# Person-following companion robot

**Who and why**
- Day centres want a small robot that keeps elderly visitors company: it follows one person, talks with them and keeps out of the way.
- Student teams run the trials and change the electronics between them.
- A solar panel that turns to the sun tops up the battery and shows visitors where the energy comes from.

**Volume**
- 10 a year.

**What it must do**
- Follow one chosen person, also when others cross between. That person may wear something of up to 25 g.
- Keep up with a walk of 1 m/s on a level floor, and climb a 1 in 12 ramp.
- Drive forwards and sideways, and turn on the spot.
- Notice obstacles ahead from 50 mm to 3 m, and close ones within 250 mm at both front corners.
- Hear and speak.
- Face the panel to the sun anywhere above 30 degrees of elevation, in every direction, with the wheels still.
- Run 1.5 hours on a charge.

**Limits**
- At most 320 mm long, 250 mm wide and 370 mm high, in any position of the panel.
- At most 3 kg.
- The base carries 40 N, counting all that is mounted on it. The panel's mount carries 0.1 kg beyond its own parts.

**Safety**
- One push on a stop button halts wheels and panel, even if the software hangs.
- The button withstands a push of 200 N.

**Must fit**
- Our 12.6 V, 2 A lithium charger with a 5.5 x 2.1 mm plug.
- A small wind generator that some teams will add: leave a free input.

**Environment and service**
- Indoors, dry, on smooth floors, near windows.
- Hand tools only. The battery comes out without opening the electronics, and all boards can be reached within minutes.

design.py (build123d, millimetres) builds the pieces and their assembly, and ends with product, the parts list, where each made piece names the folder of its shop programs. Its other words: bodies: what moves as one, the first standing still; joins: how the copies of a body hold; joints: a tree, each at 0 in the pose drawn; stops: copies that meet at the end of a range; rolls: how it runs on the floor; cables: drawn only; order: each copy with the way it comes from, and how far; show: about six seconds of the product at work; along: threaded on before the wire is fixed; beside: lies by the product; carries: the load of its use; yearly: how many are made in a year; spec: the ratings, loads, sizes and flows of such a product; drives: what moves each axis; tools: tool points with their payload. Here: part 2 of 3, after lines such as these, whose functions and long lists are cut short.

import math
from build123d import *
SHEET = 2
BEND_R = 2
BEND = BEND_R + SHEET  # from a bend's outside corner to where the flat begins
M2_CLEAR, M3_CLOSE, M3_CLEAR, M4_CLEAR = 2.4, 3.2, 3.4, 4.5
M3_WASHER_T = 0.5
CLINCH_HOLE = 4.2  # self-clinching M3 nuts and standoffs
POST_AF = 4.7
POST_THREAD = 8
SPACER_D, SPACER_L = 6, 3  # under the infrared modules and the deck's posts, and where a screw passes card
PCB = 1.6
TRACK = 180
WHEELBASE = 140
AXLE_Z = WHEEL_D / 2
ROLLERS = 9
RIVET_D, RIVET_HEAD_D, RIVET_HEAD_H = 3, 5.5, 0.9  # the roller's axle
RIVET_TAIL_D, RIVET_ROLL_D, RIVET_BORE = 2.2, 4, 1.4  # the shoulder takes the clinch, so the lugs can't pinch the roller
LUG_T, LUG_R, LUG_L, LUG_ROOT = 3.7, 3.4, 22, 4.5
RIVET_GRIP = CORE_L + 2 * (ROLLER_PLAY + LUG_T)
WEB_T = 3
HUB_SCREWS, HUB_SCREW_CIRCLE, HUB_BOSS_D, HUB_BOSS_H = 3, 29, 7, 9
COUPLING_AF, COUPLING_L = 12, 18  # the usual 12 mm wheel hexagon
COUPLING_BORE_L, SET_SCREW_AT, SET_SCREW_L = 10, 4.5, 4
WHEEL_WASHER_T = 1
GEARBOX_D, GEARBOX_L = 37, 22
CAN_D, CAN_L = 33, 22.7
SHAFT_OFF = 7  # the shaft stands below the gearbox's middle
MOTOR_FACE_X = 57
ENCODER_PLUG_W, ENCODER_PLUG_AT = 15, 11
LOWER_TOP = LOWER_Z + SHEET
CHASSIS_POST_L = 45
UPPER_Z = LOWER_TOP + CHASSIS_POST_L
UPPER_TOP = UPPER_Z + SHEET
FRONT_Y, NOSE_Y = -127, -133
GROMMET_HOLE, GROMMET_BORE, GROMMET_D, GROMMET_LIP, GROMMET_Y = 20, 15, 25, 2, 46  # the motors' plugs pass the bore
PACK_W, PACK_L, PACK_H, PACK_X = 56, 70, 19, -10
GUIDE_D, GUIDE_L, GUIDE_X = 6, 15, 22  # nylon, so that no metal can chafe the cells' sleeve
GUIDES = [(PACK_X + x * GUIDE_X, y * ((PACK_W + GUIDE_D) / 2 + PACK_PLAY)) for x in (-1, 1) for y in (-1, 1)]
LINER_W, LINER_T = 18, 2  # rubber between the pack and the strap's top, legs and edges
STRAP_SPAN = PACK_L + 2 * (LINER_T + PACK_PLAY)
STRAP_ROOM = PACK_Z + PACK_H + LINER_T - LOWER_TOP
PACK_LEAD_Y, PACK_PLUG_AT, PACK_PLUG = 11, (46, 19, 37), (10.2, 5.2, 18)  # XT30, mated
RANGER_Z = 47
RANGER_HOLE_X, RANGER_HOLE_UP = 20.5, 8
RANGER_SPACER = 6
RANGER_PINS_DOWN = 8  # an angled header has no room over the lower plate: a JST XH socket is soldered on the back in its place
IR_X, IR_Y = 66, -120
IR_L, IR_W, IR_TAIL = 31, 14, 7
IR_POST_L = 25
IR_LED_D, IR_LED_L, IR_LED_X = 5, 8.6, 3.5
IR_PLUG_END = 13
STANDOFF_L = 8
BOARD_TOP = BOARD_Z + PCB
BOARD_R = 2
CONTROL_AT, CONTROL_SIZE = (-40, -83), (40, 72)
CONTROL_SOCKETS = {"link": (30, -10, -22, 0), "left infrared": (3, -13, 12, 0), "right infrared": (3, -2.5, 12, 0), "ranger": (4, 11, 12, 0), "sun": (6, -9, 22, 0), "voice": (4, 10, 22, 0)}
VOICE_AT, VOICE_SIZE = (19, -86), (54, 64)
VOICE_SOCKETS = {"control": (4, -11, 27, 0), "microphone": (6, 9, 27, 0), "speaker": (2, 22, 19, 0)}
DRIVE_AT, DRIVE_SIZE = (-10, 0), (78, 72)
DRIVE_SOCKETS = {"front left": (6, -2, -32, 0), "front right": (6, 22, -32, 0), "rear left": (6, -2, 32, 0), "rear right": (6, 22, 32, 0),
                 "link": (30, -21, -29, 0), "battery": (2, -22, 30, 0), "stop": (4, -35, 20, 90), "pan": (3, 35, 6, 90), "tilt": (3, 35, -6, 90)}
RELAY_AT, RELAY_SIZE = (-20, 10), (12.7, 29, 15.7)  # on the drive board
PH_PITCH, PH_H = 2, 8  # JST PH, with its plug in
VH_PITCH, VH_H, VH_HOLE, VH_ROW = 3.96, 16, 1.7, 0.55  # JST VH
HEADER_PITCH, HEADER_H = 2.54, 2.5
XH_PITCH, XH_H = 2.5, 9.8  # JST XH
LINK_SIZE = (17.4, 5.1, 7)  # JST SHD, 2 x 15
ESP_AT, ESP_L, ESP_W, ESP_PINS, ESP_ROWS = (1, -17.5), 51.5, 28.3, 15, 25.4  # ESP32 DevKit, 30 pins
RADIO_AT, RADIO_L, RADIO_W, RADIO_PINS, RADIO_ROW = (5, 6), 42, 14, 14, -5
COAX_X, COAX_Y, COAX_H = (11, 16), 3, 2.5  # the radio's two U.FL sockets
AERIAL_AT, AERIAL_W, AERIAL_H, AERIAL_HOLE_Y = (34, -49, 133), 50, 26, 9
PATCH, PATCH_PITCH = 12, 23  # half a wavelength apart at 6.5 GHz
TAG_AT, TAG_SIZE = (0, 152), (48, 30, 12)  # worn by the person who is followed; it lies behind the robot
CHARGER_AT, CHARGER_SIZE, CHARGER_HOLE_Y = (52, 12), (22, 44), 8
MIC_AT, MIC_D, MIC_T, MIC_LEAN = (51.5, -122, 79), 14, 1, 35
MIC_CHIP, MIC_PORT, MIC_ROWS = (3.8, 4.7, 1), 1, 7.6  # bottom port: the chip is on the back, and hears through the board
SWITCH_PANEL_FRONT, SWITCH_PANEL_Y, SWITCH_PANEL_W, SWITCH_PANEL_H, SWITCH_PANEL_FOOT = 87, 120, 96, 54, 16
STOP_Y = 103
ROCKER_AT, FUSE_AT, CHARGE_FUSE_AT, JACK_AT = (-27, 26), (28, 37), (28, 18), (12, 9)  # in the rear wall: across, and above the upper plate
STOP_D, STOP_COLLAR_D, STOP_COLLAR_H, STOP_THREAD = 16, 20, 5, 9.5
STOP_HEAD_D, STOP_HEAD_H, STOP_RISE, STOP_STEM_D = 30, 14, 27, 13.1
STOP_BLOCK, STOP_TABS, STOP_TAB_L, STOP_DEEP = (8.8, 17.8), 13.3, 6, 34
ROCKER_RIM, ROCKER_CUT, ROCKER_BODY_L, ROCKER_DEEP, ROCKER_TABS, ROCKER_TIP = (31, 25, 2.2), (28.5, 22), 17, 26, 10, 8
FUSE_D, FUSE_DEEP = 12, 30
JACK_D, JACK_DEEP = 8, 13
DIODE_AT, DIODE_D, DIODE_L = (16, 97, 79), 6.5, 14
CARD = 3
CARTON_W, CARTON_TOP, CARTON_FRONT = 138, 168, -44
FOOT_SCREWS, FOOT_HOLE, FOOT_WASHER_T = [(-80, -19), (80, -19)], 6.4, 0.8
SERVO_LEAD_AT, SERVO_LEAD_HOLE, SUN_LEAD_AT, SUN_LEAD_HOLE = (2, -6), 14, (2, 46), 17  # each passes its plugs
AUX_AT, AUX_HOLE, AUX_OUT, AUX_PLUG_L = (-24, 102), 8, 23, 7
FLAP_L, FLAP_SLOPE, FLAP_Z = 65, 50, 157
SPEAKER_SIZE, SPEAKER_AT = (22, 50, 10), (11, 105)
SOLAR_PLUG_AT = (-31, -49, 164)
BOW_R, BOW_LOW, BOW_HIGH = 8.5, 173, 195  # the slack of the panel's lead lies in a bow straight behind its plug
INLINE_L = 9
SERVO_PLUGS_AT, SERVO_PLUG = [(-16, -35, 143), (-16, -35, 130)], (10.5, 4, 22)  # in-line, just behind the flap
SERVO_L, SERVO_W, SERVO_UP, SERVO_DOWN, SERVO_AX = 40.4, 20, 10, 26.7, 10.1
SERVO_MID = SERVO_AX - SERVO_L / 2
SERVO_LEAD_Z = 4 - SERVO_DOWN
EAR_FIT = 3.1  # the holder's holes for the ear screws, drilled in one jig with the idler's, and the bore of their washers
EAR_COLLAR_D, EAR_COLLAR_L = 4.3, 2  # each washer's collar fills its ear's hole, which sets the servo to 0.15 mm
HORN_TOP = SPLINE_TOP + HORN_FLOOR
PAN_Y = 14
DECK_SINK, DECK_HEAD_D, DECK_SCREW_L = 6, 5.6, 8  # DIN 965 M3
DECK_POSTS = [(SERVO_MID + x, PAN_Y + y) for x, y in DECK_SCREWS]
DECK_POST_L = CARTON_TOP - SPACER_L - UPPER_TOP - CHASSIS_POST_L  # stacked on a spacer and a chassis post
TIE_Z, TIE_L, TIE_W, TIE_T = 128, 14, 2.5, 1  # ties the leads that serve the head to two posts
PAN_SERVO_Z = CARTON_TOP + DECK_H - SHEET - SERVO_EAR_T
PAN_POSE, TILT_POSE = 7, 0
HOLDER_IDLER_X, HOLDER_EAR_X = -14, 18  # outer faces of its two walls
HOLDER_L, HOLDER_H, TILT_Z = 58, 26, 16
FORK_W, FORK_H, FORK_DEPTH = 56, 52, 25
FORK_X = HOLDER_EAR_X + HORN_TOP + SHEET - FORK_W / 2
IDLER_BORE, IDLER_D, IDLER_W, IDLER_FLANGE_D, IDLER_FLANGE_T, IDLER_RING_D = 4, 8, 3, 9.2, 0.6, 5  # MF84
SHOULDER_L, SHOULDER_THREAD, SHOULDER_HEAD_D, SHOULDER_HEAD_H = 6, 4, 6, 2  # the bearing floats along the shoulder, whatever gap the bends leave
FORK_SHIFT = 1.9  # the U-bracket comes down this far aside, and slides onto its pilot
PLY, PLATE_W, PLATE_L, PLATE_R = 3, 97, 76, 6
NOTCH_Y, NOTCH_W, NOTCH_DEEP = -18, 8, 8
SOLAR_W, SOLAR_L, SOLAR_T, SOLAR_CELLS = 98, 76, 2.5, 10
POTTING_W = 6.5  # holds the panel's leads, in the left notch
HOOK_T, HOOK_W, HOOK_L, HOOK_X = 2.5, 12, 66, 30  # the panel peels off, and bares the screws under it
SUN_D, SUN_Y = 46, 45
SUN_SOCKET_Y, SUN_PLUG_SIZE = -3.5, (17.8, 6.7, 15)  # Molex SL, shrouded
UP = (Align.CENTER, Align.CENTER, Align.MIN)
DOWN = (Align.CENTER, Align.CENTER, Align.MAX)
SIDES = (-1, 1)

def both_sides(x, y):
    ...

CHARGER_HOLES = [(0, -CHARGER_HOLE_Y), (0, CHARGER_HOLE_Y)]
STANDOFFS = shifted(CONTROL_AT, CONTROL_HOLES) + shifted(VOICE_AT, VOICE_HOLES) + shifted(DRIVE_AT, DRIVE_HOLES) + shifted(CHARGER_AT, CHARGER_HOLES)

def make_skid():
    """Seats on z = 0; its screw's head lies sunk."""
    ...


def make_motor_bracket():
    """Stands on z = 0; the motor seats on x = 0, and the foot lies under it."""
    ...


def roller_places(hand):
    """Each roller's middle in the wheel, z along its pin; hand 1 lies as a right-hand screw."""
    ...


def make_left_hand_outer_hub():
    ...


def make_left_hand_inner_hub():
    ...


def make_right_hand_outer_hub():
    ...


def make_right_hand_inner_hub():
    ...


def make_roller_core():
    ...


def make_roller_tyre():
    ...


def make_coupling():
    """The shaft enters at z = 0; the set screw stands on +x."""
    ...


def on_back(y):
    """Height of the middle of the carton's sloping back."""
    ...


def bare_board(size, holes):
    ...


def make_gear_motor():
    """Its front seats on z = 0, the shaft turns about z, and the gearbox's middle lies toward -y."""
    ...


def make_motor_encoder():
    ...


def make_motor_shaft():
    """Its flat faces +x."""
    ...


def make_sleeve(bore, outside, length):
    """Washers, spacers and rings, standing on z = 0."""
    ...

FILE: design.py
def make_infrared_board():
    """Its screw hole is the origin; the lamps look toward -y."""
    with BuildPart() as board:
        with Locations((0, IR_TAIL - IR_L / 2)):
            Box(IR_W, IR_L, PCB, align=UP)
        Hole(M3_CLOSE / 2)
    return board.part


def make_infrared_trimmer():
    with BuildPart() as trimmer:
        with Locations((-3.3, -10, PCB)):
            Box(7, 7, 5, align=UP)
        chamfer(trimmer.edges().group_by(Axis.Z)[-1], 0.4)
        with Locations((-3.3, -10, PCB + 5)):
            Hole(2, 0.3)
            Box(3, 0.7, 2, mode=Mode.SUBTRACT)
            Box(0.7, 3, 2, mode=Mode.SUBTRACT)
    return trimmer.part


def make_infrared_lamp():
    """A 5 mm lamp on bent legs, which stand on z = 0 behind it."""
    with BuildPart() as lamp:
        with Locations(Location((0, 0, 1.5), (90, 0, 0))):
            Cylinder(IR_LED_D / 2, IR_LED_L, align=UP)
            fillet(lamp.edges().group_by(Axis.Y)[0], IR_LED_D / 2 - 0.1)
            Cylinder(IR_LED_D / 2 + 0.4, 1, align=UP)
        with Locations(*both_sides(HEADER_PITCH / 2, 3)):
            Box(0.5, 0.5, 1.5, align=UP)
        with Locations(*[(s * HEADER_PITCH / 2, 1.6, 1.5) for s in SIDES]):
            Box(0.5, 3.3, 0.5)
    return lamp.part


def make_infrared_comparator():
    with BuildPart() as parts:
        with Locations((3.8, -10, PCB)):
            Box(3.9, 4.9, 1.5, align=UP)
        with Locations((0, -17, PCB)):
            with GridLocations(2.8, 0, 5, 1):
                Box(1.2, 2, 0.6, align=UP)
    return parts.part


def make_infrared_plug():
    with BuildPart() as plug:
        with Locations((0, IR_PLUG_END, PCB)):
            Box(8, IR_PLUG_END - 4.5, 4.5, align=(Align.CENTER, Align.MAX, Align.MIN))
        with Locations((0, IR_PLUG_END, PCB + 4.5)):
            Box(2.5, 8, 1.6, mode=Mode.SUBTRACT)  # key
    return plug.part


def make_socket(length, depth, height):
    """A keyed socket with its plug in, standing on z = 0."""
    with BuildPart() as socket:
        Box(length, depth, height - 2, align=UP)
        with Locations((0, depth / 2, 2)):
            Box(length / 3, 1, height, align=UP, mode=Mode.SUBTRACT)  # keyway
        Box(length - 1.2, depth - 1.2, height, align=UP)
        with Locations((0, 0, height)):
            Box(length, depth - 0.6, 0.8, align=DOWN)  # the plug's grip
    return socket.part


def make_ph_socket(ways):
    return make_socket((ways - 1) * PH_PITCH + 3.9, 4.5, PH_H)


def make_xh_socket(ways):
    return make_socket((ways - 1) * XH_PITCH + 4.9, 5.8, XH_H)


def make_esp32_board():
    """Stands on its header strips on z = 0; the USB socket is at -x."""
    with BuildPart() as board:
        with BuildSketch(Plane.XY.offset(HEADER_H)):
            RectangleRounded(ESP_L, ESP_W, 2)
        extrude(amount=PCB)
        with GridLocations(0, ESP_ROWS, 1, 2):
            Box(ESP_PINS * HEADER_PITCH, HEADER_PITCH, HEADER_H, align=UP)
        with Locations((-12, 4, HEADER_H + PCB), (-12, -4.5, HEADER_H + PCB)):
            Box(6, 5, 1.4, align=UP)  # regulator and USB bridge
    return board.part


def make_esp32_metal():
    with BuildPart() as metal:
        with Locations((0, 0, HEADER_H + PCB)):
            with Locations((10, 0)):
                Box(18, 16, 3, align=UP)  # shield
            with Locations((2.3 - ESP_L / 2, 0)):
                Box(5.6, 7.5, 2.7, align=UP)  # USB socket
            with Locations((4 - ESP_L / 2, 8), (4 - ESP_L / 2, -8), (-4, 0)):
                Box(3, 4, 1.8, align=UP)  # buttons and crystal
            with GridLocations(HEADER_PITCH, ESP_ROWS, ESP_PINS, 2):
                Box(1.2, 1.2, 1.5, align=UP)
    return metal.part


def make_radio_board():
    with BuildPart() as board:
        with Locations((0, 0, HEADER_H)):
            Box(RADIO_L, RADIO_W, PCB, align=UP)
        with Locations((0, RADIO_ROW)):
            Box(RADIO_PINS * HEADER_PITCH, HEADER_PITCH, HEADER_H, align=UP)
    return board.part


def make_radio_metal():
    with BuildPart() as metal:
        with Locations((0, RADIO_ROW, HEADER_H + PCB)):
            with GridLocations(HEADER_PITCH, 0, RADIO_PINS, 1):
                Box(0.8, 0.8, 5, align=UP)
        with Locations((-4, 2, HEADER_H + PCB)):
            Box(16, 8, 2, align=UP)  # shield
        with Locations(*[(x, COAX_Y, HEADER_H + PCB) for x in COAX_X]):
            Cylinder(1.3, COAX_H, align=UP)
    return metal.part


def make_radio_aerial():
    """Its back, a ground plane of its own, lies on z = 0."""
    with BuildPart() as aerial:
        with BuildSketch():
            RectangleRounded(AERIAL_W, AERIAL_H, BOARD_R)
        extrude(amount=PCB)
        with Locations(*[(s * PATCH_PITCH / 2, 0, PCB) for s in SIDES]):
            Box(PATCH, PATCH, 0.1, align=UP)
        with Locations(*both_sides(PATCH_PITCH / 2, 3 - AERIAL_H / 2)):
            Cylinder(1.3, COAX_H, align=DOWN)
        with GridLocations(0, 2 * AERIAL_HOLE_Y, 1, 2):
            Hole(M2_CLEAR / 2)
    return aerial.part


def make_radio_tag():
    with BuildPart() as tag:
        with BuildSketch():
            RectangleRounded(*TAG_SIZE[:2], 8)
        extrude(amount=TAG_SIZE[2])
        fillet(tag.edges().filter_by(Plane.XY), 2)
        with BuildSketch():
            with Locations((TAG_SIZE[0] / 2 - 5.5, 0)):
                SlotOverall(12, 3, rotation=90)  # for a lanyard
        extrude(amount=TAG_SIZE[2], mode=Mode.SUBTRACT)
    return tag.part


def make_microphone():
    """Its back lies on z = 0."""
    with BuildPart() as mic:
        Cylinder(MIC_D / 2, MIC_T, align=UP)
        Hole(MIC_PORT / 2)
        Box(*MIC_CHIP, align=DOWN)
        with Locations((0, 0, MIC_T)):
            with GridLocations(MIC_ROWS, HEADER_PITCH, 2, 3):
                Cylinder(0.7, 0.8, align=UP)  # the wires' solder joints
    return mic.part


def make_solar_charger():
    with BuildPart() as charger:
        add(bare_board(CHARGER_SIZE, CHARGER_HOLES))
        with Locations((0, 0, PCB)):
            Box(7, 7, 4, align=UP)  # coil
            with GridLocations(0, CHARGER_SIZE[1] - 8, 1, 2):
                Box(18, 6, PH_H, align=UP)  # plugs: panel and generator in front, battery behind
    return charger.part


def make_relay():
    with BuildPart() as relay:
        Box(*RELAY_SIZE, align=UP)
        fillet(relay.edges().group_by(Axis.Z)[-1], 0.5)
    return relay.part


def make_loudspeaker():
    with BuildPart() as speaker:
        Box(*SPEAKER_SIZE)
        fillet(speaker.edges().filter_by(Axis.Z), 1.5)
        with BuildSketch(Plane.XY.offset(SPEAKER_SIZE[2] / 2)):
            SlotOverall(SPEAKER_SIZE[1] - 14, SPEAKER_SIZE[0] - 6, rotation=90)
        extrude(amount=-1, mode=Mode.SUBTRACT)
    return speaker.part


def make_battery_pack():
    with BuildPart() as pack:
        with BuildSketch(Plane.YZ):
            with Locations((0, PACK_H / 2)):
                SlotOverall(PACK_W, PACK_H)
        extrude(amount=PACK_L / 2, both=True)
        ends = pack.edges().group_by(Axis.X)
        fillet(ends[0] + ends[-1], 1.5)
    return pack.part


def make_strap_liner():
    """As it lies in the strap, down to the bends of its feet."""
    with BuildPart() as liner:
        with BuildSketch(Plane.XZ) as section:
            with Locations((0, STRAP_ROOM)):
                Rectangle(STRAP_SPAN, STRAP_ROOM - BEND, align=(Align.CENTER, Align.MAX))
            fillet(section.vertices().group_by(Axis.Y)[-1], BEND_R)
            Rectangle(STRAP_SPAN - 2 * LINER_T, 2 * (STRAP_ROOM - LINER_T), mode=Mode.SUBTRACT)
        extrude(amount=LINER_W / 2, both=True)
    return liner.part


def make_pad(width, length, thickness):
    with BuildPart() as pad:
        Box(width, length, thickness, align=UP)
    return pad.part


def make_solar_panel():
    with BuildPart() as panel:
        with BuildSketch():
            RectangleRounded(SOLAR_W, SOLAR_L, 1.5)
        extrude(amount=SOLAR_T)
        add(make_solar_cells(), mode=Mode.SUBTRACT)
        with Locations(((NOTCH_DEEP - PLATE_W) / 2, NOTCH_Y)):
            Box(POTTING_W, POTTING_W, HOOK_T + PLY, align=DOWN)
    return panel.part


def make_solar_cells():
    pitch = (SOLAR_W - 5) / SOLAR_CELLS
    with BuildPart() as cells:
        with Locations((0, 0, SOLAR_T)):
            with GridLocations(pitch, 0, SOLAR_CELLS, 1):
                Box(pitch - 0.8, SOLAR_L - 6, 0.3, align=DOWN)
    return cells.part


def make_grommet():
    """The plate's top lies on z = 0."""
    with BuildPart() as grommet:
        with Locations((0, 0, GROMMET_LIP / 2), (0, 0, -SHEET - GROMMET_LIP / 2)):
            Cylinder(GROMMET_D / 2, GROMMET_LIP)
        fillet(grommet.edges().filter_by(GeomType.CIRCLE), 0.4 * GROMMET_LIP)
        Cylinder(GROMMET_HOLE / 2, SHEET, align=DOWN)
        Hole(GROMMET_BORE / 2)
    return grommet.part


def make_cable_tie():
    """Drawn closed round a post at the origin and the leads on its +x side."""
    width = POST_AF / math.cos(math.radians(30))
    with BuildPart() as tie:
        with BuildSketch():
            with Locations(((TIE_L - width) / 2, 0)):
                SlotOverall(TIE_L + 2 * TIE_T, width + 2 * TIE_T)
                with Locations((0, width / 2 + TIE_T)):
                    Rectangle(4.5, 4, align=(Align.CENTER, Align.MIN))  # the ratchet
                SlotOverall(TIE_L, width, mode=Mode.SUBTRACT)
        extrude(amount=TIE_W / 2, both=True)
    return tie.part


def make_stop_body():
    """Panel parts seat on z = 0 and face +z."""
    with BuildPart() as body:
        Cylinder(STOP_COLLAR_D / 2, STOP_COLLAR_H, align=UP)
        fillet(body.edges().group_by(Axis.Z)[-1], 1.2)
        Cylinder(STOP_D / 2, STOP_THREAD, align=DOWN)
        Cylinder(STOP_STEM_D / 2 + 0.15, STOP_COLLAR_H, align=UP, mode=Mode.SUBTRACT)
    return body.part


def make_stop_head():
    with BuildPart() as head:
        with Locations((0, 0, STOP_RISE)):
            Cylinder(STOP_HEAD_D / 2, STOP_HEAD_H, align=DOWN)
            fillet(head.edges().group_by(Axis.Z)[-1], STOP_HEAD_H / 2)
            fillet(head.edges().group_by(Axis.Z)[0], 1.5)
            Cylinder(STOP_STEM_D / 2, STOP_RISE - STOP_COLLAR_H + 0.8, align=DOWN)
    return head.part


def make_stop_nut():
    with BuildPart() as nut:
        with Locations((0, 0, -SHEET)):
            Cylinder(STOP_COLLAR_D / 2, 4, align=DOWN)
            with PolarLocations(STOP_COLLAR_D / 2, 12):
                Cylinder(1, 4, align=DOWN, mode=Mode.SUBTRACT)
        Hole(STOP_D / 2)
    return nut.part


def make_stop_contacts():
    with BuildPart() as contacts:
        with Locations((0, 0, -STOP_THREAD)):
            Box(STOP_COLLAR_D, STOP_COLLAR_D, 6, align=DOWN)  # clips on the body's end
            fillet(contacts.edges().filter_by(Axis.Z), 2)
            with GridLocations(STOP_BLOCK[0], 0, 2, 1):
                Box(STOP_BLOCK[0] - 0.3, STOP_BLOCK[1], STOP_DEEP - STOP_TAB_L - STOP_THREAD, align=DOWN)
        with Locations((0, 0, -STOP_DEEP)):
            with GridLocations(STOP_BLOCK[0], STOP_TABS, 2, 2):
                Box(2.8, 0.5, STOP_TAB_L, align=UP)
    return contacts.part


def make_rocker_housing():
    """The rocker tips about y."""
    length, width = ROCKER_CUT
    with BuildPart() as housing:
        Box(*ROCKER_RIM, align=UP)
        fillet(housing.edges().filter_by(Axis.Z), 1)
        Box(length - 0.3, width - 0.3, ROCKER_BODY_L, align=DOWN)
        with BuildSketch(Plane.XZ):
            end = length / 2 - 0.2
            Polygon((end, -0.8), (end, -11), (end + 0.75, -3.4), align=None)  # snap wedges
            mirror(about=Plane.YZ)
        extrude(amount=4.8, both=True)
        with Locations((0, 0, -5.6)):
            Box(length - 2.3, width - 1.7, ROCKER_BODY_L, align=UP, mode=Mode.SUBTRACT)  # the rocker's well
        with Locations(Location((0, 0, ROCKER_RIM[2] / 2), (90, 0, 0))):
            Cylinder(0.65, width - 0.8, mode=Mode.SUBTRACT)
        with Locations((0, 0, -ROCKER_DEEP), (ROCKER_TABS, 0, -ROCKER_DEEP)):
            Box(0.8, 6.3, ROCKER_DEEP - ROCKER_BODY_L, align=UP)
    return housing.part


def make_rocker():
    """Switched off, as it sits in its housing."""
    r, low = ROCKER_CUT[0] / 2 - 1.3, ROCKER_RIM[2] / 2 + 0.3
    high = low + r * math.tan(math.radians(ROCKER_TIP))
    with BuildPart() as rocker:
        with BuildSketch(Plane.XZ):
            Circle(r)
            Polygon((0, low), (-r, high), (-r, -2), (r, -2), (r, high), align=None, mode=Mode.INTERSECT)
        extrude(amount=ROCKER_CUT[1] / 2 - 1, both=True)
        Cylinder(0.6, ROCKER_CUT[1] - 0.9, rotation=(90, 0, 0))
        on_end, off_end = [Plane(Location((s * 0.55 * r, 0, low + 0.55 * (high - low)), (0, -s * ROCKER_TIP, 0))) for s in (1, -1)]
        with BuildSketch(on_end):
            Rectangle(0.4 * r, 0.6)  # I
        extrude(amount=-0.2, mode=Mode.SUBTRACT)
        with BuildSketch(off_end):
            Circle(0.2 * r)  # O
            Circle(0.2 * r - 0.5, mode=Mode.SUBTRACT)
        extrude(amount=-0.2, mode=Mode.SUBTRACT)
    with BuildPart() as tipped:
        with Locations(Location((0, 0, ROCKER_RIM[2] / 2), (0, -ROCKER_TIP, 0))):
            add(rocker.part)
    return tipped.part


def make_fuse_holder():
    with BuildPart() as holder:
        Cylinder(FUSE_D / 2 + 1.5, 2, align=UP)
        Cylinder(FUSE_D / 2, 9, align=UP)  # cap
        chamfer(holder.edges().group_by(Axis.Z)[-1], 0.8)
        Cylinder(FUSE_D / 2, 10, align=DOWN)
        Cylinder(FUSE_D / 2 - 1.2, FUSE_DEEP - 6, align=DOWN)
        with GridLocations(6, 0, 2, 1):
            Box(0.5, 2.8, FUSE_DEEP, align=DOWN)
    return holder.part


def make_charging_diode():
    """In its sleeve; the cathode is at the top."""
    with BuildPart() as diode:
        Cylinder(DIODE_D / 2, DIODE_L, align=UP)
        chamfer(diode.edges().filter_by(GeomType.CIRCLE), 1.5)
    return diode.part


def make_charging_socket():
    with BuildPart() as jack:
        Cylinder(5, 2, align=UP)
        Cylinder(JACK_D / 2, 8, align=DOWN)
        Cylinder(3.25, JACK_DEEP, align=DOWN)
        with BuildSketch(Plane.XY.offset(2)):
            Circle(2.8)
            Circle(1, mode=Mode.SUBTRACT)
        extrude(amount=-9.5, mode=Mode.SUBTRACT)
    return jack.part


# ================================================================ standard parts

def make_screw(d, length, head_d, head_h, land, top_d, key=None):
    """The head bears on z = 0. key: its hexagon socket; without one it has a cross recess."""
    with BuildPart() as screw:
        with BuildSketch(Plane.XZ):
            with BuildLine():
                Polyline((top_d / 2, head_h), (0, head_h), (0, -length), (0.38 * d, -length), (d / 2, 0.12 * d - length), (d / 2, 0), (head_d / 2, 0), (head_d / 2, land))
                RadiusArc((head_d / 2, land), (top_d / 2, head_h), -0.55 * head_d)
            make_face()
        revolve()
        with BuildSketch(Plane.XY.offset(head_h)):
            if key:
                RegularPolygon(key / 2, 6, major_radius=False)
            else:
                Rectangle(d, 0.22 * d)
                Rectangle(0.22 * d, d)
        extrude(amount=-0.6 * head_h, mode=Mode.SUBTRACT)
    return screw.part


def make_m3_screw(length):
    return make_screw(3, length, 5.7, 1.65, 0.25, 2.6, key=2)


def make_deck_screw():
    """Countersunk: its top lies on z = 0."""
    land, cone = (DECK_SINK - DECK_HEAD_D) / 2, (DECK_SINK - 3) / 2
    with BuildPart() as screw:
        with BuildSketch(Plane.XZ):
            Polygon((0, 0), (0, -DECK_SCREW_L), (1.2, -DECK_SCREW_L), (1.5, 0.3 - DECK_SCREW_L), (1.5, -cone), (DECK_HEAD_D / 2, -land), (DECK_HEAD_D / 2, 0), align=None)
        revolve()
        with BuildSketch():
            Rectangle(3, 0.7)
            Rectangle(0.7, 3)
        extrude(amount=-1, mode=Mode.SUBTRACT)
    return screw.part


def make_shoulder_screw():
    """The shoulder seats on z = 0."""
    with BuildPart() as screw:
        Cylinder(1.5, SHOULDER_THREAD, align=DOWN)
        chamfer(screw.edges().group_by(Axis.Z)[0], 0.3)
        Cylinder(IDLER_BORE / 2 - 0.01, SHOULDER_L, align=UP)
        with Locations((0, 0, SHOULDER_L)):
            Cylinder(SHOULDER_HEAD_D / 2, SHOULDER_HEAD_H, align=UP)
        chamfer(screw.edges().group_by(Axis.Z)[-1], 0.3)
        with BuildSketch(Plane.XY.offset(SHOULDER_L + SHOULDER_HEAD_H)):
            RegularPolygon(1, 6, major_radius=False)
        extrude(amount=-1.5, mode=Mode.SUBTRACT)
    return screw.part


def make_set_screw():
    with BuildPart() as screw:
        Cylinder(2, SET_SCREW_L, align=DOWN)
        chamfer(screw.edges().group_by(Axis.Z)[0], 0.48)
        with BuildSketch():
            RegularPolygon(1, 6, major_radius=False)
        extrude(amount=-1.5, mode=Mode.SUBTRACT)
    return screw.part


def make_nut(d, across, height):
    with BuildPart() as nut:
        Cylinder(0.58 * across, height, align=UP)
        chamfer(nut.edges().filter_by(GeomType.CIRCLE), min(0.08 * across, 0.2 * height))
        with BuildSketch():
            RegularPolygon(across / 2, 6, major_radius=False, rotation=30)
        extrude(amount=height, mode=Mode.INTERSECT)
        Hole(d / 2)
    return nut.part


def make_panel_nut(d, across, height):
    """A thin nut of 1 mm pitch that seats on z = 0."""
    r, corner, lead_in = d / 2, 0.58 * across, 0.2
    with BuildPart() as nut:
        with BuildSketch(Plane.XZ):
            Polygon((r + lead_in, 0), (corner, 0), (corner, height - 0.052 * across), (0.49 * across, height), (r + lead_in, height), (r, height - lead_in), (r, lead_in), align=None)
        revolve()
        with BuildSketch():
            RegularPolygon(across / 2, 6, major_radius=False)
        extrude(amount=height, mode=Mode.INTERSECT)
    return nut.part


def make_lock_nut(d, across, hexagon, height):
    with BuildPart() as nut:
        add(make_nut(d, across, hexagon))
        with Locations((0, 0, hexagon)):
            Cylinder(0.47 * across, height - hexagon, align=UP)  # holds the nylon ring
        chamfer(nut.edges().group_by(Axis.Z)[-1], 0.4)
        Hole(d / 2)
    return nut.part


def make_ear_washer():
    """Its flange bears on z = 0."""
    with BuildPart() as washer:
        Cylinder(3.5, M3_WASHER_T, align=UP)
        Cylinder(EAR_COLLAR_D / 2, EAR_COLLAR_L, align=DOWN)
        Hole(EAR_FIT / 2)
    return washer.part


def make_clinch_nut():
    with BuildPart() as nut:
        Cylinder(3.15, 1.5, align=UP)
        Cylinder(CLINCH_HOLE / 2, 0.9, align=DOWN)
        Hole(1.5)
    return nut.part


def make_rivet():
    """The head bears on z = 0; the far lug is held between the shoulder and the rolled tip."""
    with BuildPart() as rivet:
        Cylinder(RIVET_HEAD_D / 2, RIVET_HEAD_H, align=UP)
        chamfer(rivet.edges().group_by(Axis.Z)[-1], 0.6)
        Cylinder(RIVET_D / 2, RIVET_GRIP - LUG_T, align=DOWN)
        Cylinder(RIVET_TAIL_D / 2, RIVET_GRIP, align=DOWN)
        with Locations((0, 0, -RIVET_GRIP)):
            Cylinder(RIVET_ROLL_D / 2, 0.8, align=DOWN)
            chamfer(rivet.edges().group_by(Axis.Z)[0], 0.4)
            Cylinder(RIVET_BORE / 2, 1.6, mode=Mode.SUBTRACT)
    return rivet.part


def make_post(length, stud=0):
    """A brass post on z = 0, tapped M3 at the top, and at the bottom unless it has a stud there."""
    with BuildPart() as post:
        add(make_nut(3, POST_AF, length))
        Cylinder(1.5, length - POST_THREAD, align=UP)
        if stud:
            Cylinder(1.5, stud, align=DOWN)
        else:
            Hole(1.5, POST_THREAD)
    return post.part


# ================================================================ places

def on(point, way):
    """A place at the point, with its z along the way."""
    return Location(Plane(point, z_dir=way))


def level(points, z, way=1):
    return [on((x, y, z), (0, 0, way)) for x, y in points]


def point_in(place, x=0, y=0, z=0):
    return [round(v, 4) for v in (place * Pos(x, y, z)).position]


def way_in(place, x=0, y=0, z=0):
    return [round(v, 6) for v in (place * Pos(x, y, z)).position - place.position]


def socket_place(at, socket):
    return Pos(at[0] + socket[1], at[1] + socket[2], BOARD_TOP) * Rot(0, 0, socket[3])


# Name, side, end, and how far the top roller stands turned. Seen from above, the top rollers form an X.
WHEELS = [("front left", -1, -1, 3), ("front right", 1, -1, 3), ("rear left", -1, 1, -12), ("rear right", 1, 1, 0)]
HANDS = [-sx * sy for _, sx, sy, _ in WHEELS]
BRACKETS = [Pos(sx * MOTOR_FACE_X, sy * WHEELBASE / 2, LOWER_TOP) * Rot(0, 0, 90 - 90 * sx) for _, sx, sy, _ in WHEELS]
MOTORS = [Location(Plane((sx * MOTOR_FACE_X, sy * WHEELBASE / 2, AXLE_Z), x_dir=(0, -sx, 0), z_dir=(sx, 0, 0))) for _, sx, sy, _ in WHEELS]
SHAFTS = [motor * Rot(0, 0, wheel[3] - 90) for motor, wheel in zip(MOTORS, WHEELS)]
HUBS = [shaft * Pos(0, 0, TRACK / 2 - MOTOR_FACE_X) for shaft in SHAFTS]
COUPLINGS = [hub * Pos(0, 0, -WEB_T - COUPLING_L) for hub in HUBS]
ROLLER_PLACES = [hub * place for hub, hand in zip(HUBS, HANDS) for place in roller_places(hand)]

RANGER = Location((0, NOSE_Y + SHEET + RANGER_SPACER, RANGER_Z), (90, 0, 0))
RANGER_HOLES = [RANGER * Pos(x, y, 0) for x, y in both_sides(RANGER_HOLE_X, RANGER_HOLE_UP)]
RANGER_PLUG = RANGER * Location((0, -RANGER_PINS_DOWN, -PCB), (180, 0, 0))
INFRARED = [Pos(x, y, UPPER_TOP + SPACER_L) for x, y in both_sides(IR_X, IR_Y)]
ESP = Pos(VOICE_AT[0] + ESP_AT[0], VOICE_AT[1] + ESP_AT[1], BOARD_TOP)
RADIO = Pos(VOICE_AT[0] + RADIO_AT[0], VOICE_AT[1] + RADIO_AT[1], BOARD_TOP)
AERIAL = Location(AERIAL_AT, (90, 0, 0))
MIC = Location(MIC_AT, (90 - MIC_LEAN, 0, 0))
CONTROL = {name: socket_place(CONTROL_AT, socket) for name, socket in CONTROL_SOCKETS.items()}
VOICE = {name: socket_place(VOICE_AT, socket) for name, socket in VOICE_SOCKETS.items()}
DRIVE = {name: socket_place(DRIVE_AT, socket) for name, socket in DRIVE_SOCKETS.items()}
STOP = Pos(0, STOP_Y, UPPER_TOP + SWITCH_PANEL_H)
ROCKER, FUSE, CHARGE_FUSE, JACK = [Location(Plane((x, SWITCH_PANEL_Y, UPPER_TOP + z), x_dir=(-1, 0, 0), z_dir=(0, 1, 0))) for x, z in (ROCKER_AT, FUSE_AT, CHARGE_FUSE_AT, JACK_AT)]
ROCKER *= Rot(0, 0, 90)  # upright
DIODE = Location(DIODE_AT, (90, 0, 0))
BEHIND_PANEL = Pos(0, 0, -SHEET) * Rot(180, 0, 0)
FLAP = Location((0, CARTON_FRONT, FLAP_Z), (FLAP_SLOPE, 0, 0))
SPEAKER = Pos((CARTON_W + SPEAKER_SIZE[0]) / 2, *SPEAKER_AT)
AUX_PLUG = Location((CARTON_W / 2 + AUX_OUT, *AUX_AT), (0, 90, 0))
SERVO_PLUGS = [Location(at, (0, 90, 0)) for at in SERVO_PLUGS_AT]

PAN_SERVO = Pos(0, PAN_Y, PAN_SERVO_Z)
PAN_HORN = PAN_SERVO * Rot(0, 0, PAN_POSE)
HOLDER = PAN_HORN * Pos(0, 0, HORN_TOP)
TILT_SERVO = HOLDER * Location(Plane((HOLDER_EAR_X, SERVO_MID, TILT_Z), x_dir=(0, -1, 0), z_dir=(1, 0, 0)))
TILT_HORN = TILT_SERVO * Rot(0, 0, TILT_POSE)
FORK = HOLDER * Pos(FORK_X, SERVO_MID, TILT_Z) * Rot(TILT_POSE, 0, 0)
IDLER = FORK * Location((-FORK_W / 2, 0, 0), (0, -90, 0))
IDLER_WALL = HOLDER * Location((HOLDER_IDLER_X, SERVO_MID, TILT_Z), (0, -90, 0))
PLATE = FORK * Pos(0, 0, FORK_H)
SOLAR = PLATE * Pos(0, 0, PLY + HOOK_T)
SUN = PLATE * Pos(0, SUN_Y, -PCB)
SUN_PLUG = SUN * Location((0, SUN_SOCKET_Y, 0), (180, 0, 0))
FLIP = Rot(180, 0, 0)
PACK_LEAD = Location(PACK_PLUG_AT, (-90, 0, 0)) * Rot(0, 0, 90)
SUN_TIE, SERVO_TIE = Pos(*DECK_POSTS[1], TIE_Z), Pos(*DECK_POSTS[2], TIE_Z) * Rot(0, 0, 180)


# ================================================================ wiring

def lead(d, colours, stops, across=(1, 0, 0)):
    """Wires side by side. stops: (body, point), with a direction, and the way across from the first wire to the last; a direction that is left out bisects the corner."""
    points, ways, sides, side = [Vector(stop[1]) for stop in stops], [], [], Vector(across)
    for k, stop in enumerate(stops):
        way = (Vector(stop[2]) if len(stop) > 2 else (points[k] - points[k - 1]).normalized() + (points[k + 1] - points[k]).normalized()).normalized()
        side = Vector(stop[3]) if len(stop) > 3 else (side - way * side.dot(way)).normalized()
        ways.append([round(v, 3) for v in way])
        sides.append(side)
    return [{"d": d, "finish": f"{colour} plastic",
             "through": [[stop[0], [round(v, 2) for v in point + side * ((n - (len(colours) - 1) / 2) * d)], way] for stop, point, way, side in zip(stops, points, ways, sides)]}
            for n, colour in enumerate(colours)]


def via(*points):
    return [("chassis", point) for point in points]


def out_of(place, x=0, y=0, z=PH_H, body="chassis"):
    """The stop where a lead leaves a plug, or a tag behind the switch panel."""
    return body, point_in(place, x, y, z), way_in(place, z=math.copysign(1, z))


def into(place, x=0, y=0, z=PH_H, body="chassis"):
    return body, point_in(place, x, y, z), way_in(place, z=-math.copysign(1, z))


RISING, FALLING, REARWARD, FORWARD = (0, 0, 1), (0, 0, -1), (0, 1, 0), (0, -1, 0)
SERVO_WIRES, PAIR = ("#f08c28", "#e04620", "#8c4a28"), ("red", "black")
CHARGER = Pos(*CHARGER_AT, BOARD_TOP)
CHARGER_PLUG_Y = CHARGER_SIZE[1] / 2 - 4
SOLAR_PLUG = Pos(*SOLAR_PLUG_AT)
SOLAR_BOW = [("chassis", (SOLAR_PLUG_AT[0], SOLAR_PLUG_AT[1] + radii * BOW_R, z), way) for radii, z, way in (
    (4, BOW_LOW + BOW_R, FALLING), (3, BOW_LOW, FORWARD), (2, BOW_LOW + BOW_R, RISING), (2, BOW_HIGH - BOW_R, RISING), (1, BOW_HIGH, FORWARD), (0, BOW_HIGH - BOW_R, FALLING))]


def tied(tie, x, across):
    """The stop where a lead runs down through a tie."""
    return "chassis", point_in(tie, x), FALLING, across


def through_grommet(x, y):
    return [("chassis", (x, GROMMET_Y + y, z), RISING) for z in (UPPER_Z - 4, UPPER_TOP + 6)]


def motor_cable(name, sx, sy):
    plug = (sx * (MOTOR_FACE_X - GEARBOX_L - CAN_L - 6), sy * (WHEELBASE - ENCODER_PLUG_W) / 2, AXLE_Z + SHAFT_OFF + ENCODER_PLUG_AT)
    return lead(3, ["white"], [("chassis", plug, (0, -sy, 0)), ("chassis", (sx * 3, sy * (GROMMET_Y + 3.5), UPPER_Z + 1), RISING), ("chassis", (sx * 2, sy * (GROMMET_Y + 4.5), 87), RISING),
                               ("chassis", (sx * 7, sy * 41, 97.5), (sx * 0.55, -sy, 0)), into(DRIVE[name])])


def stop_wire(pin, colour, sx, sy):
    x, step = sx * STOP_BLOCK[0] / 2, pin * PH_PITCH
    return lead(1.2, [colour], [out_of(STOP, x, sy * STOP_TABS / 2, -STOP_DEEP), ("chassis", (x, STOP_Y + sy * STOP_TABS / 2 - 7, 83 - sy), FORWARD),
                                *via((step - 30, 62, 86), (step - 44, 42, 98 - pin)), ("chassis", (-45, 23 + step, 96 - step), FORWARD), into(DRIVE["stop"], step - 1.5 * PH_PITCH)])


def servo_extension(name, plug, bow_z, tie_x):
    """From a servo's in-line plug, through the tie, to the drive board: brown on pin 1 (ground), orange on pin 3 (pulses)."""
    return lead(1.6, SERVO_WIRES, [out_of(plug, z=SERVO_PLUG[2]), ("chassis", (21, -26, bow_z), (0.7, 0.7, 0.2), (0.7, -0.7, 0)),
                                   ("chassis", point_in(SERVO_TIE, tie_x, 0, 6), FALLING, FORWARD), tied(SERVO_TIE, tie_x, FORWARD),
                                   into(DRIVE[name], z=XH_H)], (0, 0, 1))


def aerial_lead(x, side):
    """The two are of one length."""
    start, end = point_in(RADIO, x, COAX_Y, HEADER_H + PCB + COAX_H - 0.6), point_in(AERIAL, side * PATCH_PITCH / 2, 3 - AERIAL_H / 2, 0.6 - COAX_H)
    return lead(1.1, ["grey"], [("chassis", start, REARWARD), *via((start[0], -68, 90), (end[0], -50, 103)), ("chassis", end, RISING)])


CABLES = [
    *[wire for name, sx, sy, _ in WHEELS for wire in motor_cable(name, sx, sy)],
    # Battery, whose plus is the plug's lower pole, fuse, main switch and the stop button's two contacts
    *lead(2, PAIR, [("chassis", (x, PACK_LEAD_Y, PACK_PLUG_AT[2]), (1, 0, 0)) for x in (PACK_X + PACK_L / 2, 38)] + [("chassis", PACK_PLUG_AT, REARWARD)], RISING),
    *lead(2, ["red"], [out_of(PACK_LEAD, 2.5, 0, PACK_PLUG[2]), *via((36, 46, 38), (14, 44, 48)), *through_grommet(2.4, -3),
                       *via((3, 45, 98), (14, 60, 108)), into(FUSE, 3, 0, -FUSE_DEEP)]),
    *lead(2, ["black"], [out_of(PACK_LEAD, -2.5, 1, PACK_PLUG[2]), *via((36, 47, 43), (12, 44, 52)), *through_grommet(-2.4, -3),
                         *via((-3, 43, 100), (-14, 38, 112), (-27, 32, 106)), into(DRIVE["battery"], VH_PITCH / 2, 0, VH_H)]),
    *lead(2, ["red"], [out_of(FUSE, -3, 0, -FUSE_DEEP), *via((28, 70, 113), (0, 62, 117), (-23, 72, 100)), into(ROCKER, 0, 0, -ROCKER_DEEP)]),
    *lead(2, ["red"], [out_of(ROCKER, ROCKER_TABS, 0, -ROCKER_DEEP), *via((-30, 66, 108), (-34, 39, 107)), into(DRIVE["battery"], -VH_PITCH / 2, 0, VH_H)]),
    *[wire for pin, (colour, sx, sy) in enumerate((("yellow", -1, -1), ("yellow", -1, 1), ("white", 1, -1), ("white", 1, 1))) for wire in stop_wire(pin, colour, sx, sy)],
    # Charging: the socket through its diode, and the solar charger, both through the charging fuse
    *lead(2, ["red"], [out_of(JACK, -1.5, 0, -JACK_DEEP), ("chassis", DIODE_AT, FORWARD)]),
    *lead(2, ["red"], [out_of(DIODE, z=DIODE_L), ("chassis", (20.5, 72, 84), (0.7, 0, 0.7)), into(CHARGE_FUSE, 3, 0.7, -FUSE_DEEP)]),
    *lead(2, ["red"], [out_of(CHARGE_FUSE, -3, 0, -FUSE_DEEP), ("chassis", (33, 78, 97), RISING), into(FUSE, -3, -1, -FUSE_DEEP)]),
    *lead(2, ["black"], [out_of(PACK_LEAD, -2.5, -1, PACK_PLUG[2]), *via((35, 45, 42), (12, 42, 50)), *through_grommet(0, -4.5), *via((7, 47, 91), (9, 76, 83)), into(JACK, 1.5, 0, -JACK_DEEP)]),
    *lead(1.6, ["red"], [out_of(CHARGER, 1, CHARGER_PLUG_Y), *via((51, 40, 96), (32, 66, 88)), into(CHARGE_FUSE, 3, -0.7, -FUSE_DEEP)]),
    *lead(1.6, ["black"], [out_of(CHARGER, -1, CHARGER_PLUG_Y), *via((49, 39, 95), (28, 62, 82), (11, 82, 75)), into(JACK, 1.5, -1.5, -JACK_DEEP)]),
    # Solar panel, and the spare input for a wind generator. The panel's lead reaches its plug in every pose of the head.
    *lead(1.6, PAIR, [("tilt", point_in(SOLAR, (NOTCH_DEEP - PLATE_W) / 2, NOTCH_Y, z), way_in(SOLAR, z=-1)) for z in (-HOOK_T - PLY, -14)] + [*SOLAR_BOW, into(SOLAR_PLUG, z=INLINE_L)]),
    *lead(1.2, PAIR, [("chassis", SOLAR_PLUG_AT, FALLING), ("chassis", (-31, -45, 160), (0, 1, -0.05)), *via((-34, -34, 152), (-34, -28, 122), (-14, -22, 108), (6, -16, 124), (17, -12, 146)),
                      tied(SERVO_TIE, 7.2, FORWARD), *via((32, -19, 110), (45, -16, 101)), into(CHARGER, -4, -CHARGER_PLUG_Y)]),
    *lead(1.2, PAIR, [("chassis", point_in(AUX_PLUG), (-1, 0, 0)), ("chassis", (CARTON_W / 2 - CARD, *AUX_AT), (-1, 0, 0)), *via((57, -15, 100)), into(CHARGER, 4, -CHARGER_PLUG_Y)], (0, 1, 0)),

    # Servos, whose leads are long enough to be plugged together in front of the carton; the sun sensor draws up to 45 mm from its loop in the carton
    *lead(1.6, SERVO_WIRES, [("chassis", point_in(PAN_SERVO, SERVO_AX + 1, 0, SERVO_LEAD_Z), (1, 0, 0)), ("chassis", (19, 6, 179), FORWARD, (1, 0, 0)), ("chassis", (11.5, -3, 176), (-1, -0.2, -0.1)),
                             ("chassis", (SERVO_LEAD_AT[0] + 3, SERVO_LEAD_AT[1] + 1, CARTON_TOP - 1), FALLING), *via((-4, -12, 152), (-24, -24, 146)),
                             ("chassis", SERVO_PLUGS_AT[0], (1, 0, 0), RISING)], (0, 1, 0)),
    *lead(1.6, SERVO_WIRES, [("pan", point_in(TILT_SERVO, SERVO_AX + 1, 0, SERVO_LEAD_Z), way_in(TILT_SERVO, x=1)), ("pan", point_in(HOLDER, 4, -32, 13)),
                             *via((22, -24, 219), (36, -25, 208), (41, -25, 192), (32, -25, 176), (12, -25, 171.5), (-9, -23, 172), (-12, -12, 177)),
                             ("chassis", (SERVO_LEAD_AT[0] - 3, SERVO_LEAD_AT[1] - 1, CARTON_TOP - 1), FALLING), *via((-8, -6, 144), (-24, -22, 133)),
                             ("chassis", SERVO_PLUGS_AT[1], (1, 0, 0), RISING)], (0, 0, 1)),
    *servo_extension("pan", SERVO_PLUGS[0], 147, 3.6), *servo_extension("tilt", SERVO_PLUGS[1], 141, 5.4),
    *lead(1.3, ("black", "brown", "red", "orange", "yellow", "grey"),
          [out_of(SUN_PLUG, z=SUN_PLUG_SIZE[2], body="tilt"), *via((18, 54, 256), (36, 58, 238), (27, 56, 220), (7, 52, 204), (2, 49, 186)), ("chassis", (*SUN_LEAD_AT, on_back(SUN_LEAD_AT[1])), FALLING),
           *via((1, 28, 130), (-6, 10, 112), (-20, 4, 128), (-36, 16, 150), (-46, 33, 146)), tied(SUN_TIE, 7, (1, 0, 0)), *via((-48, 22, 110), (-48, -40, 104)), into(CONTROL["sun"])]),
    # Ranger, infrared modules and the links between the boards: like the sun sensor's lead, each runs from pin 1 to pin 1
    *lead(1.7, ("white", "black", "red", "#d8506a"),
          [out_of(CONTROL["ranger"]), *via((-26, -81, 99), (-19, -104, 96), (-11, -123, 82)), ("chassis", (-5, FRONT_Y - 3, UPPER_Z + 1), (0.3, 0, -1)), ("chassis", (-1, -122, 62.5), REARWARD, (1, 0, 0)),
           ("chassis", (0, -111, 62), REARWARD), ("chassis", (0, -100, 50), FALLING), into(RANGER_PLUG, z=XH_H)]),
    *lead(1.8, ["white"], [("chassis", point_in(INFRARED[0], 0, IR_PLUG_END, PCB + 2), REARWARD), *via((-65, -94, 82), (-60, -80, 94)), into(CONTROL["left infrared"])]),
    *lead(1.8, ["blue"], [("chassis", point_in(INFRARED[1], 0, IR_PLUG_END, PCB + 2), REARWARD), *via((63, -93, 85), (50, -75, 102), (10, -64, 110), (-34, -67, 102)), into(CONTROL["right infrared"])]),
    *lead(2.5, ["#d8e0ec"] * 4 + ["yellow"], [out_of(CONTROL["link"], z=LINK_SIZE[2]), *via((-52, -98, 94.5), (-49, -74, 108), (-40, -48, 112), (-32, -31, 100)), into(DRIVE["link"], z=LINK_SIZE[2])]),
    *lead(1.6, ("yellow", "green", "orange", "red"), [out_of(VOICE["control"]), *via((12, -66, 97), (8, -82, 100)), ("chassis", (-8, -78, 103), (-0.9, 0.4, 0), RISING),
                                                      ("chassis", (-25, -65, 98), (-0.6, 0.5, -0.6), (0.6, 0.8, 0)), (*into(CONTROL["voice"]), way_in(CONTROL["voice"], x=1))]),
    *lead(1.5, ["yellow"], [("chassis", point_in(MIC, MIC_ROWS / 2, HEADER_PITCH), (0.1, 1, 0.1)), *via((58, -102, 94), (54, -84, 104), (36, -66, 100)), into(VOICE["microphone"], 3)]),
    *lead(1.5, ["white"], [("chassis", point_in(MIC, -MIC_ROWS / 2, HEADER_PITCH), (0, 0.9, 0.4)), *via((46, -103, 93), (44, -85, 105), (30, -66, 102)), into(VOICE["microphone"], -3)]),
    *lead(1.2, PAIR, [("chassis", point_in(SPEAKER, -4, -SPEAKER_SIZE[1] / 2, 2), FORWARD), *via((76, -36, 106), (66, -54, 102), (47, -64, 97)), into(VOICE["speaker"])], (0, 0, 1)),
    *[wire for x, side in zip(COAX_X, SIDES) for wire in aerial_lead(x, side)],
]


# ================================================================ copies, and the order of assembly

def copies(piece, first, count=1):
    return [f"{piece}-{first + k}" for k in range(count)]


def put(names, way=RISING, travel=20):
    return {"put": [names] if isinstance(names, str) else names, "from": list(way), "travel": travel}


def hub_copies(k):
    hand, n = "Left-hand" if HANDS[k] < 0 else "Right-hand", HANDS[:k + 1].count(HANDS[k])
    return f"{hand} inner hub-{n}", f"{hand} outer hub-{n}"


def wheel_copies(k):
    return [*hub_copies(k), *[f"{piece}-{k + 1}" for piece in ("Motor shaft", "Coupling", "Set screw", "Wheel washer", "Wheel screw")],
            *copies("Hub screw", HUB_SCREWS * k + 1, HUB_SCREWS), *copies("Roller rivet", ROLLERS * k + 1, ROLLERS)]


def drive_steps(k):
    n, out = k + 1, way_in(MOTORS[k], z=1)
    return [{"group": f"drive {n}", "steps": [
        {"put": [f"Motor bracket-{n}"]}, put(copies("Bracket nut", 2 * k + 1, 2)),
        put([f"Gear motor-{n}", f"Motor encoder-{n}", f"Motor shaft-{n}"], way_in(MOTORS[k], z=-1), 45), put(copies("Motor screw", 4 * k + 1, 4), out),
        put(f"Coupling-{n}", out), put(f"Set screw-{n}", way_in(COUPLINGS[k], x=1), 10)]},
        put(f"@drive {n}", RISING, 50)]


def wheel_steps(k):
    n, out = k + 1, way_in(HUBS[k], z=1)
    rollers = [copy for part in ("core", "tyre", "rivet") for copy in copies(f"Roller {part}", ROLLERS * k + 1, ROLLERS)]
    return [put([*hub_copies(k), *copies("Hub screw", HUB_SCREWS * k + 1, HUB_SCREWS), *rollers], out, 40), put(f"Wheel washer-{n}", out, 20), put(f"Wheel screw-{n}", out, 35)]


def servo_copies(n):
    # The horn is pushed on its spline with the servo centred; it is listed with the servo that it is sold with
    return [f"Servo case-{n}", f"Servo output-{n}", f"Servo horn-{n}"]


def infrared_copies(n):
    return [f"Infrared {part}-{n}" for part in ("board", "trimmer", "comparator", "emitter", "receiver", "plug")]


TO_HORN, TO_IDLER, HEAD_UP, HEAD_DOWN = way_in(FORK, x=1), way_in(FORK, x=-1), way_in(FORK, z=1), way_in(FORK, z=-1)
SOLDERED = {
    "Controller board-1": ["Link socket-1", *copies("Three-way socket", 1, 2), *copies("Four-way socket", 1, 2), "Six-way socket-1"],
    "Voice board-1": ["Two-way socket-1", "Four-way socket-3", "Six-way socket-2"],
    "Drive board-1": ["Link socket-2", "Four-way socket-4", *copies("Six-way socket", 3, 4), *copies("Servo socket", 1, 2), "Battery socket-1", "Relay-1"]}
MODULES = [["ESP32 module-1", "ESP32 shield and pins-1"], ["Ranging radio-1", "Radio shield and pins-1"]]
ORDER = [
    {"put": ["Lower plate-1"]}, put(copies("Guide screw", 1, len(GUIDES)), FALLING), put(copies("Battery guide", 1, len(GUIDES))),
    *[step for k in range(4) for step in drive_steps(k)], put(copies("Bracket screw", 1, 8), FALLING, 10),
    put("Battery pad-1"), put("Battery pack-1", RISING, 50),
    {"group": "strap", "steps": [{"put": ["Battery strap-1"]}, put(copies("Strap nut", 1, 2)), put("Strap liner-1", FALLING, 30)]}, put("@strap", RISING, 50), put(copies("Strap screw", 1, 2), FALLING, 10), put("Battery plug-1", RISING, 40),
    {"group": "upper", "steps": [
        {"put": ["Upper plate-1"]}, put(copies("Board standoff", 1, len(STANDOFFS)) + copies("Panel nut", 1, 4) + copies("Foot nut", 1, 2), FALLING), put(copies("Grommet", 1, 2)),
        put(copies("Chassis post", 1, 6), FALLING), put(copies("Post screw", 1, 6)),
        put(copies("Deck post screw", 1, 4), FALLING), put(copies("Deck spacer", 1, 4)), put(copies("Chassis post", 7, 4)), put(copies("Deck post", 1, 4)),
        {"group": "ranger", "steps": [
            {"put": ["Ranger bracket-1"]}, put(copies("Flange nut", 1, 2), FALLING, 5), put(copies("Ranger screw", 1, 2), FORWARD), put(copies("Ranger spacer", 1, 2), REARWARD, 30),
            {"group": "ranger module", "steps": [{"put": ["Ranger board-1", "Ranger cans-1", "Ranger mesh-1"]}, put("Ranger plug-1", REARWARD)]},
            put("@ranger module", REARWARD, 35), put(copies("Ranger nut", 1, 2), REARWARD)]},
        put("@ranger", FALLING), put(copies("Flange screw", 1, 2)),
        put(copies("Sensor post screw", 1, 2), FALLING), put(copies("Infrared spacer", 1, 2)), put(infrared_copies(1)), put(infrared_copies(2)), put(copies("Sensor post", 1, 2)),
        put("Microphone seat-1"), put("Seat screw-1", FALLING), put("Microphone-1", way_in(MIC, z=1)),
        put("Aerial mast-1"), put("Mast screw-1", FALLING)]},
    # The bracket screws are drawn tight once the tabs stand in their slots.
    put("@upper", RISING, 60), put(copies("Post screw", 7, 4), FALLING, 12), put(copies("Skid", 1, 2), FALLING), put(copies("Skid screw", 1, 2), FALLING, 25),
    {"group": "console", "steps": [
        {"put": ["Switch panel-1"]}, put(["Main switch-1", "Main switch rocker-1"], REARWARD, 45),
        put(["Fuse holder-1", "Charging fuse holder-1", "Charging socket-1"], REARWARD, 45), put([*copies("Fuse holder nut", 1, 2), "Charging socket nut-1"], FORWARD, 35),
        put(["Stop button body-1", "Stop button head-1"]), put("Stop button nut-1", FALLING), put("Stop button contacts-1", FALLING)]},
    put("@console"), put(copies("Panel screw", 1, 4)), put("Charging diode-1", FORWARD, 20),
    *[step for board, sockets in SOLDERED.items() for step in (
        {"group": board, "steps": [{"put": [board]}, put(sockets), *[put(module) for module in MODULES if board == "Voice board-1"]]}, put(f"@{board}", RISING, 45))],
    put("Solar charger-1"), put(copies("Board screw", 1, len(STANDOFFS))),
    put("Radio aerial-1", FORWARD), put(copies("Aerial screw", 1, 2), FORWARD),
    # With the bay still open, every lead is plugged into its board, and the two servo extensions, the solar lead and the sun sensor's lead are tied to the posts.
    # The sun sensor's lead is drawn up through the carton as this comes down.
    {"put": copies("Cable tie", 1, 2), "in_place": "tied"},
    {"group": "cover", "steps": [{"put": ["Carton-1"]}, put("Edge doubler-1", FALLING)]},
    put("@cover", RISING, 110), *[put(copies(f"Foot {part}", 1, 2), RISING, 12) for part in ("spacer", "washer", "screw")],
    {"group": "deck", "steps": [
        {"put": ["Deck-1"]}, put(servo_copies(1), FALLING, 55), put("Spline screw-1"), put(copies("Ear screw", 1, 4)),
        put(copies("Ear washer", 1, 4), FALLING, 35), put(copies("Ear nut", 1, 4), FALLING, 35)]},
    put("@deck"), put(copies("Deck screw", 1, 4)),
    {"group": "holder", "steps": [{"put": ["Servo holder-1"]}, put("Idler nut-1", TO_IDLER, 10), put("Tilt stop-1", TO_HORN, 12)]},
    put("@holder"), put(copies("Horn screw", 1, 4), RISING, 35),
    put(servo_copies(2), RISING, 30), put("Spline screw-2", TO_HORN), put(copies("Ear washer", 5, 4), TO_HORN), put(copies("Ear screw", 5, 4), TO_HORN), put(copies("Ear nut", 5, 4), TO_IDLER, 10),
    {"group": "head", "steps": [
        {"put": ["U-bracket-1"]}, put(copies("U-bracket nut", 1, 2), HEAD_DOWN), put(["Idler inner ring-1", "Idler outer ring-1"], TO_IDLER), put("Panel plate-1", HEAD_UP),
        put(copies("Plate washer", 1, 4), HEAD_UP), put(copies("Plate screw", 1, 2) + copies("Sun sensor screw", 1, 2), HEAD_UP),
        {"group": "sun sensor", "steps": [{"put": ["Sun sensor board-1"]}, put("Sun sensor socket-1", HEAD_DOWN), put("Sun shade-1", HEAD_UP), put("Shade screw-1", HEAD_DOWN)]},
        put("@sun sensor", HEAD_DOWN), put(copies("Sun sensor nut", 1, 2), HEAD_DOWN), put(copies("Panel tape", 1, 2), HEAD_UP), put(["Solar panel-1", "Solar cells-1"], HEAD_UP)]},
    # The U-bracket hangs on its pilot and the idler screw while the horn screws go in. The tilt servo's ear screws are drawn tight last, so that it settles in line with the idler.
    {"put": ["@head"], "path": [way_in(FORK, x=FORK_SHIFT), way_in(FORK, z=40)]}, put("Idler screw-1", TO_IDLER), put(copies("Horn screw", 5, 4), TO_HORN),
    # The servos' own plugs drop through the carton's front hole, meet their extensions in front of it, and are tucked back.
    put(copies("Servo plug", 1, 2), FORWARD, 60),
    *[step for k in range(4) for step in wheel_steps(k)],
    put("Loudspeaker-1", (1, 0, 0)), put("Flap-1", way_in(FLAP, z=1)), *[put(copies(tape, 1, 2), (0, -0.6, 0.8), 10) for tape in ("Flap tape", "Edge tape")],
    put("Solar plug-1", FORWARD), put("Generator plug-1", (1, 0, 0)), put("Radio tag-1"),
]


def made(folder, material, finish, **more):
    return {"folder": folder, "material": material, "finish": finish, **more}


def unit(name, material, finish, grams, **more):
    return {"bought": name, "material": material, "finish": finish, "grams": grams, **more}


def thread(male, d, pitch, start, end, at=(0, 0)):
    return {"male": male, "d": d, "pitch": pitch, "from": [*at, start], "to": [*at, end]}


def post(length, grams, stud=0):
    low = thread(True, 3, 0.5, 0, -stud) if stud else thread(False, 3, 0.5, 0, POST_THREAD)
    return unit(f"brass hexagon post M3 x {length}{f' + {stud}' if stud else ''}, {POST_AF} across flats", "brass", "brass", grams, threads=[low, thread(False, 3, 0.5, length, length - POST_THREAD)])


def black(screw):
    return {"bought": screw, "finish": "blackened steel"}


ALLOY, ANODISED = "aluminium 5052-H32", "black anodised"
WHEEL_UNIT = "mecanum wheel 80 mm, nine rubber rollers, 12 mm hexagon, in left- and right-hand pairs"
MOTOR_UNIT = "gear motor JGB37-520, 12 V, 375 rpm unloaded, 0.096 N m, stall 2 A, with Hall encoder"
SERVO_UNIT = "hobby servo standard 55 g, metal gears, 6 V, 1 N m, stall 2 A, with round aluminium horn"
RANGER_UNIT = "ultrasonic ranger HC-SR04, 5 V 15 mA"
INFRARED_UNIT = "infrared obstacle sensor module FC-51, 3.3 V 20 mA"
ESP_UNIT = "ESP32 DevKit module, 30 pins, 5 V 0.25 A"
RADIO_UNIT = "ultra-wideband follower radio module, range and bearing of a worn tag, two U.FL aerial sockets, 3.3 V 0.15 A"
STOP_UNIT = "emergency stop button 16 mm, 30 mm head, twist release, 2 NC"
ROCKER_UNIT = "rectangular rocker switch 31 x 25, cut-out 28.5 x 22, 1-pole, 16 A"
SPACER_UNIT = "aluminium round spacer M3 x 3, plain, outside 6"
SOLAR_UNIT = f"small solar panel 5.5 V 1 W, {SOLAR_W} x {SOLAR_L} x {SOLAR_T}, epoxy, with potted leads"
IDLER_UNIT = "flanged ball bearing MF84ZZ, 4 x 8 x 3"
TAPE_UNIT = "black PVC adhesive tape, 19 mm"


if __name__ == "__main__":
    m3x5, m3x6, m3x8, m3x10, m3x12 = [make_m3_screw(length) for length in (5, 6, 8, 10, 12)]
    m4x14 = make_screw(4, 14, 7.6, 2.2, 0.33, 3.3, key=2.5)
    m2x12 = make_screw(2, 12, 4, 1.6, 0.7, 2.4)
    tapping_29 = make_screw(2.9, 9.5, 5.5, 2.4, 1.2, 3.6)
    tapping_22 = make_screw(2.2, 6.5, 4.2, 1.8, 0.9, 2.8)
    m2_nut, m3_lock_nut = make_nut(2, 4, 1.6), make_lock_nut(3, 5.5, 2.4, 4)
    guide, tie, fuse_nut, ear_washer = make_sleeve(3, GUIDE_D, GUIDE_L), make_cable_tie(), make_panel_nut(FUSE_D, 14, 2), make_ear_washer()
    m3_washer, foot_washer, wheel_washer = make_sleeve(3.2, 7, M3_WASHER_T), make_sleeve(3.2, 9, FOOT_WASHER_T), make_sleeve(4.3, 12, WHEEL_WASHER_T)
    clinch_nut, standoff, deck_screw, set_screw = make_clinch_nut(), make_sleeve(3, CLINCH_HOLE, STANDOFF_L), make_deck_screw(), make_set_screw()
    chassis_post, deck_post, sensor_post = make_post(CHASSIS_POST_L), make_post(DECK_POST_L, stud=6), make_post(IR_POST_L)
    bracket, motor, encoder, shaft, coupling = make_motor_bracket(), make_gear_motor(), make_motor_encoder(), make_motor_shaft(), make_coupling()
    left_outer, left_inner, right_outer, right_inner = make_left_hand_outer_hub(), make_left_hand_inner_hub(), make_right_hand_outer_hub(), make_right_hand_inner_hub()
    core, tyre, rivet = make_roller_core(), make_roller_tyre(), make_rivet()
    ir_board, ir_trimmer, ir_lamp, ir_comparator, ir_plug = make_infrared_board(), make_infrared_trimmer(), make_infrared_lamp(), make_infrared_comparator(), make_infrared_plug()
    spacer, ranger_spacer, grommet, skid = make_sleeve(3.2, SPACER_D, SPACER_L), make_sleeve(2.2, 4, RANGER_SPACER), make_grommet(), make_skid()
    ph2, ph3, ph4, ph6 = [make_ph_socket(ways) for ways in (2, 3, 4, 6)]
